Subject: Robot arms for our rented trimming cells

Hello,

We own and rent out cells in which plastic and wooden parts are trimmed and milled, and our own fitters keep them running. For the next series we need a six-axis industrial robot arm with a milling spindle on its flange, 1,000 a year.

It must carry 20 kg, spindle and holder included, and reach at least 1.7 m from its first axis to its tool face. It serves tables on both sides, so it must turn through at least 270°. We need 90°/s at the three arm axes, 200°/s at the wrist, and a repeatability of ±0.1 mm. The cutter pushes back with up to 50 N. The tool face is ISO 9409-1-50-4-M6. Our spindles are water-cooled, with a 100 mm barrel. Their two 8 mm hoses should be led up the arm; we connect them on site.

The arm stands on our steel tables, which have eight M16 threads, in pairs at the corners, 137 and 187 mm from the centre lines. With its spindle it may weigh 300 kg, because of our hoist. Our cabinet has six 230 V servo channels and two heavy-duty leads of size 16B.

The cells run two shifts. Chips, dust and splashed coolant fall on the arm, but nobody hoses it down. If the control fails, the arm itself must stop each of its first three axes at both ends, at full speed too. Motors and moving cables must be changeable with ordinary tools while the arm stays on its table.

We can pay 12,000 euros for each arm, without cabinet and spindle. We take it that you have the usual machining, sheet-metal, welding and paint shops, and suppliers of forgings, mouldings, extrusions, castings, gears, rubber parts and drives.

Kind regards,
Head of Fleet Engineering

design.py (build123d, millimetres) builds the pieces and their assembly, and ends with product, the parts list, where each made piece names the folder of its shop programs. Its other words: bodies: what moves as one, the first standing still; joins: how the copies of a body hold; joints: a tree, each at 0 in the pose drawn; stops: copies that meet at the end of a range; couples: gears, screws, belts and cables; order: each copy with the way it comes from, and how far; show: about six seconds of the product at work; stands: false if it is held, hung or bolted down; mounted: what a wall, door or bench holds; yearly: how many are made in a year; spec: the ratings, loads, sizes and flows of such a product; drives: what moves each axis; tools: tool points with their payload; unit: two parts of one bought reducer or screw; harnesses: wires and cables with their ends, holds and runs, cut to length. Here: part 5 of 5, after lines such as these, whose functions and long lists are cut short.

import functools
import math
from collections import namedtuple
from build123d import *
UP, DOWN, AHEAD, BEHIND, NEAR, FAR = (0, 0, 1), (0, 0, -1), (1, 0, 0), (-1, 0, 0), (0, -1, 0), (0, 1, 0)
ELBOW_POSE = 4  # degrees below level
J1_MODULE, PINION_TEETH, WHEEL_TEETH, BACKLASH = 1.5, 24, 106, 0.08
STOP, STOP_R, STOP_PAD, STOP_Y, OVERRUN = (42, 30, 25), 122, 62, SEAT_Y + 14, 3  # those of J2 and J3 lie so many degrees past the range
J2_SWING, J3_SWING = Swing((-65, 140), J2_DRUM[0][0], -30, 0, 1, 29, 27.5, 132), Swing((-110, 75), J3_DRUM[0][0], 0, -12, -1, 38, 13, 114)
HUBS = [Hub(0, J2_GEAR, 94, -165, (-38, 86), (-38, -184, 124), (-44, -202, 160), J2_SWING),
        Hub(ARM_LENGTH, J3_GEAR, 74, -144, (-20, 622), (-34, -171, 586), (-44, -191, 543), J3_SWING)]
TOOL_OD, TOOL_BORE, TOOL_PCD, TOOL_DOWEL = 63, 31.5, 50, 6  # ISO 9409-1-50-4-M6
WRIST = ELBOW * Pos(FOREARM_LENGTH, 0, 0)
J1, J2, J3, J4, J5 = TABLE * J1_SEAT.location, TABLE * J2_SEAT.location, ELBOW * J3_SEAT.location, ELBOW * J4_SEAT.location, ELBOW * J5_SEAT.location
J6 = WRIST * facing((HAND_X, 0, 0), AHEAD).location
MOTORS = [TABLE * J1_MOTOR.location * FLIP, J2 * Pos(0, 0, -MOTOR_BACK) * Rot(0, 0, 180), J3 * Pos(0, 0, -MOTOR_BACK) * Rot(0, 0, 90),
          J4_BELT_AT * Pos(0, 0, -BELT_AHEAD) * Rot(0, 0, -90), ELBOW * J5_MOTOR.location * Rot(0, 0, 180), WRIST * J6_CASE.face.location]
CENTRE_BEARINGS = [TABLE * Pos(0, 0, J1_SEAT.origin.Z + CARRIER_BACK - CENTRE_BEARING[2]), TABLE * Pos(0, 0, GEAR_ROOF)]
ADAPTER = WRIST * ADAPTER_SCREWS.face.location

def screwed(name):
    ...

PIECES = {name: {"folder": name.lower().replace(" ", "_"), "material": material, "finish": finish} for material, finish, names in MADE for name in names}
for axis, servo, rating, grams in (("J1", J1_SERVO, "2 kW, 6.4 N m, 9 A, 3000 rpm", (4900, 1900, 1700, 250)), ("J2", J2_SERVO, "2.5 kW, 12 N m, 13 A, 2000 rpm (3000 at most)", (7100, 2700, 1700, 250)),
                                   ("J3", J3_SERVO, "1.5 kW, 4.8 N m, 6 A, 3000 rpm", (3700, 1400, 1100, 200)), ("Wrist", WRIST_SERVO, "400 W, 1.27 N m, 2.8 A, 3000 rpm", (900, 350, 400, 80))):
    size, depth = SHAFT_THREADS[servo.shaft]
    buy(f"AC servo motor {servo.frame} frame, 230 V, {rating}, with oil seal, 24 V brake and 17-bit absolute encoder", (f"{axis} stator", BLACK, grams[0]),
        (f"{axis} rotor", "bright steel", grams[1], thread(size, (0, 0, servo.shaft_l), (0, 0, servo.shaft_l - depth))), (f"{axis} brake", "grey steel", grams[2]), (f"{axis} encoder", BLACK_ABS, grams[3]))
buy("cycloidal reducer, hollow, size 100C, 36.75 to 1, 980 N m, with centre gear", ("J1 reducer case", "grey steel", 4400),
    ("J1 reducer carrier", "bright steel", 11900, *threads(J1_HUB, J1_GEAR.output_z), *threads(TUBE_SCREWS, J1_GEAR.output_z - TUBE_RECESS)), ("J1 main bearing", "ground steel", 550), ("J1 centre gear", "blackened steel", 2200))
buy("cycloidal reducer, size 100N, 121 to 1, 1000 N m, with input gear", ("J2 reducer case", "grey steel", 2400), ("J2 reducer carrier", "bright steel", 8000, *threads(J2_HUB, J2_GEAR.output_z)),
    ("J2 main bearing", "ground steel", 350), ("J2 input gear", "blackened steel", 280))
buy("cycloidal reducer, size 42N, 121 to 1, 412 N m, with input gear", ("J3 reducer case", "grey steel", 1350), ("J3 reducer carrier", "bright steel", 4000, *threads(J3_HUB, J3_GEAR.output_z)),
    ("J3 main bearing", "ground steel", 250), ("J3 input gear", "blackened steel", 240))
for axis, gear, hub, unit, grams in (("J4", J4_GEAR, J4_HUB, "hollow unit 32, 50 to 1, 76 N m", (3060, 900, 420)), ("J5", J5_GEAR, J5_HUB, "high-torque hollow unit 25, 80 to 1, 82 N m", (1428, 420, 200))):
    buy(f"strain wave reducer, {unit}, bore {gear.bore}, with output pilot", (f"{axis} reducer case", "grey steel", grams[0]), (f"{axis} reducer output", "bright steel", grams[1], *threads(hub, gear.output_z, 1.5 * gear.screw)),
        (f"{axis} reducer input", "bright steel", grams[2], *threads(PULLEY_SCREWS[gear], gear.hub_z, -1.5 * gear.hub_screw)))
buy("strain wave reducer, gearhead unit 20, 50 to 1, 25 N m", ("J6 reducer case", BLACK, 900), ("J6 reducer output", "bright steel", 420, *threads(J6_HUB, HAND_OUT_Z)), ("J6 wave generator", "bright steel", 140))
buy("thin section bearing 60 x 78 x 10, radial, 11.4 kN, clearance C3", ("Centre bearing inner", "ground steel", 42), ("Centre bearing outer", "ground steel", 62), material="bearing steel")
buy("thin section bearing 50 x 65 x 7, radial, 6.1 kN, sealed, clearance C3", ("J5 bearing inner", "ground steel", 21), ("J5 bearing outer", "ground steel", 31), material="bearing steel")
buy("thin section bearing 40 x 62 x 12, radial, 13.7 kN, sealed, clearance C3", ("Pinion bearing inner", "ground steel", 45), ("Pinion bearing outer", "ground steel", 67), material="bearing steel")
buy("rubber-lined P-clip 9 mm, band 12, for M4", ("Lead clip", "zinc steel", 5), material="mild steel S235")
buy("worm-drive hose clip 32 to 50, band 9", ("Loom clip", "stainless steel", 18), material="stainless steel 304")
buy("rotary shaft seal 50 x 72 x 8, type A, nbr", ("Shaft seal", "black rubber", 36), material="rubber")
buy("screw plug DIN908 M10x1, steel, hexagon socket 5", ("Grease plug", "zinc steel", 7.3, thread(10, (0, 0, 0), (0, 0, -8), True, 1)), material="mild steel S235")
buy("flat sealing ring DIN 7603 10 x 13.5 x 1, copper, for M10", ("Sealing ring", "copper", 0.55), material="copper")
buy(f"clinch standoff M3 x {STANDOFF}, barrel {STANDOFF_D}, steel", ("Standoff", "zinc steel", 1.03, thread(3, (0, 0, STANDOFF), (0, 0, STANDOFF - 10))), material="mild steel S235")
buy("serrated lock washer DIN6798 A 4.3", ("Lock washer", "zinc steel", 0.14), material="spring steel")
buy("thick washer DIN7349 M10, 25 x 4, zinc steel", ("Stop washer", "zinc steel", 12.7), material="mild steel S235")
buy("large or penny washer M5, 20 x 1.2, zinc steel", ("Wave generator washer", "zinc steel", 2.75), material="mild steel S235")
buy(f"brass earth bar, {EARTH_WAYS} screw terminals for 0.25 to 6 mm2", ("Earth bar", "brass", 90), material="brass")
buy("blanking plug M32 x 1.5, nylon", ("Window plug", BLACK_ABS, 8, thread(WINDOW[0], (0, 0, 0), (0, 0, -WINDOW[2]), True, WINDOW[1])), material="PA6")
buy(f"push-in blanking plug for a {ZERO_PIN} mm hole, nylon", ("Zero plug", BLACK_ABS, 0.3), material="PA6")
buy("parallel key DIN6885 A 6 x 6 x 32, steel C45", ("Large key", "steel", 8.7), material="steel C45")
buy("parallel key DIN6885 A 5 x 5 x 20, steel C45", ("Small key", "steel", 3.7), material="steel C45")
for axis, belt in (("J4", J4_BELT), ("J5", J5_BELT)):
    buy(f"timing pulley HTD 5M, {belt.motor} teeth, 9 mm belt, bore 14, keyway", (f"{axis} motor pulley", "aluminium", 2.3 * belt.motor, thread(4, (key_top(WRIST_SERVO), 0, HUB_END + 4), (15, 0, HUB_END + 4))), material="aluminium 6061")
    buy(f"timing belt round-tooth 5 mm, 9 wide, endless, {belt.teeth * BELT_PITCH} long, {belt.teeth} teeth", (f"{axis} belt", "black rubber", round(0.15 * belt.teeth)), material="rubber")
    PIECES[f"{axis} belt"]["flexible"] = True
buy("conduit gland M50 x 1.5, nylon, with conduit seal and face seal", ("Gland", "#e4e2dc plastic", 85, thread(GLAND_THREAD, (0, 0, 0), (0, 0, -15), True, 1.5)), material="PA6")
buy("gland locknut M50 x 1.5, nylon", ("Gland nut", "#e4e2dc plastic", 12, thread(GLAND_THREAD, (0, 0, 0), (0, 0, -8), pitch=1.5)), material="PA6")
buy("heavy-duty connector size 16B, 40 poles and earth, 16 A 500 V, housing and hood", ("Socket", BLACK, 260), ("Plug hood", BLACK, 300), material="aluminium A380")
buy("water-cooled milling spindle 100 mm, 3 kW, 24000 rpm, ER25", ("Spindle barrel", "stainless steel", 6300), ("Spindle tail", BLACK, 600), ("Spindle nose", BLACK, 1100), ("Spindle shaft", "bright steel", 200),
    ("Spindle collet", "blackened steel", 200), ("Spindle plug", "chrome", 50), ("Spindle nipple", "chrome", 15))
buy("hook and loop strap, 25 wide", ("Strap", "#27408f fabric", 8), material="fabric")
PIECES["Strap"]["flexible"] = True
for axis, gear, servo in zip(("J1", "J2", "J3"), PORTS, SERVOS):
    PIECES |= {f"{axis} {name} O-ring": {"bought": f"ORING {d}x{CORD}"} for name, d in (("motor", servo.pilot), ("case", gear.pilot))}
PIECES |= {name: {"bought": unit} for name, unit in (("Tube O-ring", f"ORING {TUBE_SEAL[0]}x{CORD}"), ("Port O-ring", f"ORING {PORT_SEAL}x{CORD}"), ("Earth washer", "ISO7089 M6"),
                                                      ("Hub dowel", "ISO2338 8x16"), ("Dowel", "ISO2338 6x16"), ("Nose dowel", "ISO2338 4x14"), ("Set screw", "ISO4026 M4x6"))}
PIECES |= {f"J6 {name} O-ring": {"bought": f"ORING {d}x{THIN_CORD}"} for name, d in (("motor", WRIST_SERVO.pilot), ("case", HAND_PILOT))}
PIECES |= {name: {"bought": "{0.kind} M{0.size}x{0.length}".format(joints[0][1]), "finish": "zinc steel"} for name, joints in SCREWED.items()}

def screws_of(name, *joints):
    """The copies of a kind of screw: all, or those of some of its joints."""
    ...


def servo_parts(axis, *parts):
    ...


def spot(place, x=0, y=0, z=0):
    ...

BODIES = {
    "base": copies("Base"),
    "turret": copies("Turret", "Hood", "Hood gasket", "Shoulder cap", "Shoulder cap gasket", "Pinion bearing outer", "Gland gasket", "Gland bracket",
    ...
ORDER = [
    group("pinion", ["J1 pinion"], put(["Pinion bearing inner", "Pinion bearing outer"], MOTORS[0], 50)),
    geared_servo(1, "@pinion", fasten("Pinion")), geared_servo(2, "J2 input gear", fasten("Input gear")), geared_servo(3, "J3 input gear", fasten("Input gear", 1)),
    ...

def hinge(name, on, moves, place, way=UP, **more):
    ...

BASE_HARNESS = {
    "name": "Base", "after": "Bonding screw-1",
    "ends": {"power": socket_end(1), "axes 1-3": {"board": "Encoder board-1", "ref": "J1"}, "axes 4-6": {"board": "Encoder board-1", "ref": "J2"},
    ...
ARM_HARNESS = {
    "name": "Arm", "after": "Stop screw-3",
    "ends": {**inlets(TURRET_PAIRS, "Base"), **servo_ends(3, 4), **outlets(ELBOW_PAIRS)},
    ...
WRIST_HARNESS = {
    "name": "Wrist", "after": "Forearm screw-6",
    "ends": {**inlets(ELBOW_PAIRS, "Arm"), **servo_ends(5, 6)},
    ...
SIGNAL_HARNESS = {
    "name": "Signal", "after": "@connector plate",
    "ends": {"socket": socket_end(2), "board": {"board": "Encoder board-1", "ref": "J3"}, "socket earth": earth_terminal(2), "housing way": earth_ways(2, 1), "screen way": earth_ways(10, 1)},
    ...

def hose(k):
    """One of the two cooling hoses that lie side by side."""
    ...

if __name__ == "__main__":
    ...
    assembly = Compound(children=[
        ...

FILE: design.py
        *screwed("J3 case screw"),  # J3 case screw
        *screwed("J3 hub screw"),  # J3 hub screw
        *screwed("Large motor screw"),  # Large motor screw
        *screwed("Small motor screw"),  # Small motor screw
        *screwed("J6 motor screw"),  # J6 motor screw
        *screwed("Pinion screw"),  # Pinion screw
        *screwed("Input gear screw"),  # Input gear screw
        *screwed("Hood screw"),  # Hood screw
        *screwed("Cap screw"),  # Cap screw
        *screwed("Cover screw"),  # Cover screw
        *screwed("Gland screw"),  # Gland screw
        *screwed("Stop screw"),  # Stop screw
        *screwed("Buffer screw"),  # Buffer screw
        *screwed("Jack screw"),  # Jack screw
        *screwed("Wave generator screw"),  # Wave generator screw
        *screwed("Loom bar screw"),  # Loom bar screw
        *screwed("Hose plate screw"),  # Hose plate screw
        *screwed("Warning screw"),  # Warning screw
        *screwed("Tie screw"),  # Tie screw
        *screwed("J4 case screw"),  # J4 case screw
        *screwed("J5 case screw"),  # J5 case screw
        *screwed("J4 hub screw"),  # J4 hub screw
        *screwed("J5 hub screw"),  # J5 hub screw
        *screwed("Motor plate screw"),  # Motor plate screw
        *screwed("J4 pulley screw"),  # J4 pulley screw
        *screwed("J5 pulley screw"),  # J5 pulley screw
        *screwed("J4 tube screw"),  # J4 tube screw
        *screwed("Forearm screw"),  # Forearm screw
        *screwed("Bearing carrier screw"),  # Bearing carrier screw
        *screwed("Journal screw"),  # Journal screw
        *screwed("Cable drum screw"),  # Cable drum screw
        *screwed("J6 case screw"),  # J6 case screw
        *screwed("J6 hub screw"),  # J6 hub screw
        *screwed("Adapter screw"),  # Adapter screw
        *screwed("Tool plate screw"),  # Tool plate screw
        *screwed("Clamp screw"),  # Clamp screw
        *screwed("Pinch screw"),  # Pinch screw
    ])


product = {
    "name": "Six-axis industrial robot arm",
    "yearly": 1000,
    "pieces": PIECES,
    "bodies": BODIES,
    # The standoffs are clinched into the sheet by hexagon heads that are not drawn
    "joins": [*([f"Standoff-{k + 1}", "Battery plate-1", "press"] for k in range(4)), *([f"Hub dowel-{k}", f"J{k} reducer carrier-1", "press"] for k in (1, 2, 3)),
              *([f"Centre bearing inner-{k}", "J1 centre gear-1", "press"] for k in (1, 2)), *([f"Nose dowel-{k}", "Wrist body-1", "press"] for k in (1, 2)),
              *([f"Buffer ring-{k}", f"Buffer post-{k}", "press"] for k in (1, 2)), ["Shaft seal-1", "Turret-1", "press"], ["Zero plug-1", "Forearm-1", "press"],
              ["J5 bearing inner-1", "J5 journal-1", "press"], ["Dowel-1", "J4 ring-1", "press"], ["Dowel-2", "Tool flange-1", "press"],
              *([f"Stop block-{k}", f"Stop post-{k}", "press"] for k in (1, 2, 3)), ["Pinion bearing inner-1", "J1 pinion-1", "press"],
              ["Loom clip-1", "Gland-2", "clamp"], ["Spindle barrel-1", "Spindle clamp-1", "clamp"], ["Strap-1", "Forearm-1", "tie"]],
    # The ranges are the controller's. Past them, J1, J2 and J3 meet a stop both ways, which holds the drive's peak torque; a crash at speed bends its post, and the stop is renewed. The wrist has none.
    "joints": [hinge("J1", "base", "turret", J1, DOWN, range=[-155, 155]),
               hinge("J2", "turret", "upper arm", J2, DOWN, range=list(J2_SWING.range)),
               hinge("J3", "upper arm", "elbow", J3, DOWN, range=[end - ELBOW_POSE for end in J3_SWING.range]),
               hinge("J4", "elbow", "forearm", J4, range=[-180, 180]),
               hinge("J5", "forearm", "wrist", WRIST, FAR, range=[-115, 115]),
               hinge("J6", "wrist", "flange", J6, range=[-360, 360]),
               hinge("J1 centre gear", "turret", "J1 centre gear", CENTRE_BEARINGS[1]), hinge("J4 input", "elbow", "J4 input", J4), hinge("J5 input", "forearm", "J5 input", J5),
               *(hinge(f"J{k + 1} rotor", on, f"J{k + 1} rotor", MOTORS[k], way) for k, (on, way) in
                 enumerate((("turret", DOWN), ("turret", DOWN), ("elbow", DOWN), ("elbow", UP), ("forearm", DOWN), ("wrist", UP))))],
    "stops": [{"joint": f"J{k + 2}", "at": end + way * OVERRUN - pose, "between": ["Upper arm-1", copy]} for k, (hub, pose) in enumerate(zip(HUBS, (0, ELBOW_POSE)))
              for end, way, copy in zip(hub.swing.range, (-1, 1), (f"Buffer ring-{k + 1}", f"Stop block-{k + 2}"))],
    "couples": [{"follows": "J1 centre gear", "drive": "J1", "ratio": -36.75, "between": ["J1 centre gear-1", "J1 reducer carrier-1"], "unit": True},
                {"follows": "J1 rotor", "drive": "J1 centre gear", "ratio": -WHEEL_TEETH / PINION_TEETH, "between": ["J1 pinion-1", "J1 centre gear-1"]},
                {"follows": "J2 rotor", "drive": "J2", "ratio": 121, "between": ["J2 input gear-1", "J2 reducer carrier-1"], "unit": True},
                {"follows": "J3 rotor", "drive": "J3", "ratio": -121, "between": ["J3 input gear-1", "J3 reducer carrier-1"], "unit": True},
                *({"follows": f"J{k} input", "drive": f"J{k}", "ratio": ratio, "between": [f"J{k} reducer input-1", f"J{k} reducer output-1"], "unit": True} for k, ratio in ((4, -50), (5, -80))),
                *({"follows": f"J{k} rotor", "drive": f"J{k} input", "between": [f"J{k} motor pulley-1", f"J{k} reducer pulley-1"], "belt": f"J{k} belt-1"} for k in (4, 5)),
                {"follows": "J6 rotor", "drive": "J6", "ratio": -50, "between": ["J6 wave generator-1", "J6 reducer output-1"], "unit": True}],
    # Torques are the lesser of the reducer's own and the motor's through its gearing, at 80% (cycloidal) or 70% (strain wave).
    "drives": [{"joint": f"J{k + 1}", "by": servo_parts(k + 1, "stator", "rotor"), "rated": rated, "peak": peak, "speed": speed, "brake": True}
               for k, (rated, peak, speed) in enumerate(((830, 2450, 110), (1000, 2500, 140), (412, 1029, 134), (62, 185, 273), (67, 178, 240), (25, 56, 375)))],
    "tools": [{"on": "Tool flange-1", "at": spot(ADAPTER), "payload_kg": 20}],  # the spindle and its holder take up 12 of the 20
    # The J4 belt is hung on its motor's pulley on the bench, and the reducer's pulley, which has no flanges, slides into its loop.
    "order": ORDER,
    # The cabinet (400 V, 6 kVA; breaker and fuses, servo drives, 24 V supply, safety relay and stop buttons) plugs into the two sockets. A stop cuts the drives and drops the brakes.
    # Rails: three phases of 230 V for each motor from its drive (9, 13, 6 and 3 x 2.8 A, three times that for seconds): Socket-1, the Base, Arm and Wrist harnesses, the motor's power plug.
    #   Protective earth: Socket-1's leading earth contact, the earth bar, and from there a wire each to the base, the six motors, Socket-2's housing and the encoder screens.
    #   24 V for each brake from its drive's brake output (3 x 0.9 and 3 x 0.3 A): the same way.
    #   24 V from the cabinet's supply (0.15 A) and a data pair from each drive: Socket-2, Signal harness, encoder board. The drives' own 5 V outputs stay unconnected.
    #   5.1 V for the encoders from the converter on that board (6 x 0.1 A): the same three harnesses, the motor's encoder plug. J6's, the farthest, gets 4.9 V.
    #   3.6 V from the lithium cell on the encoder board (0.1 mA) keeps their turn counts: the same cables.
    # The spindle has no cable yet, and its two cooling hoses end loose: they are connected on site, to its own inverter and chiller.
    "harnesses": [BASE_HARNESS, ARM_HARNESS, WRIST_HARNESS, SIGNAL_HARNESS, hose(1), hose(2)],
    "show": [{"move": {"J1": -80, "J2": 15, "J3": -10, "J4": 40, "J5": -25, "J6": -70}, "seconds": 1.2},
             {"move": {"J2": 48, "J3": -5, "J4": 0, "J5": -29, "J6": 0}, "seconds": 1},
             {"move": {"J1": 80}, "seconds": 2.4, "steady": True},
             {"move": {"J2": 10, "J3": -25, "J4": -50, "J5": 30, "J6": 80}, "seconds": 0.8},
             {"move": {f"J{k + 1}": 0 for k in range(6)}, "seconds": 1.2}],
    "stands": False,
    "mounted": ["Base-1", *screws_of("Anchor screw")],
    "spec": {"grams": 242000, "mates": [["Tool flange-1", f"PCD {TOOL_PCD}"]]},
}
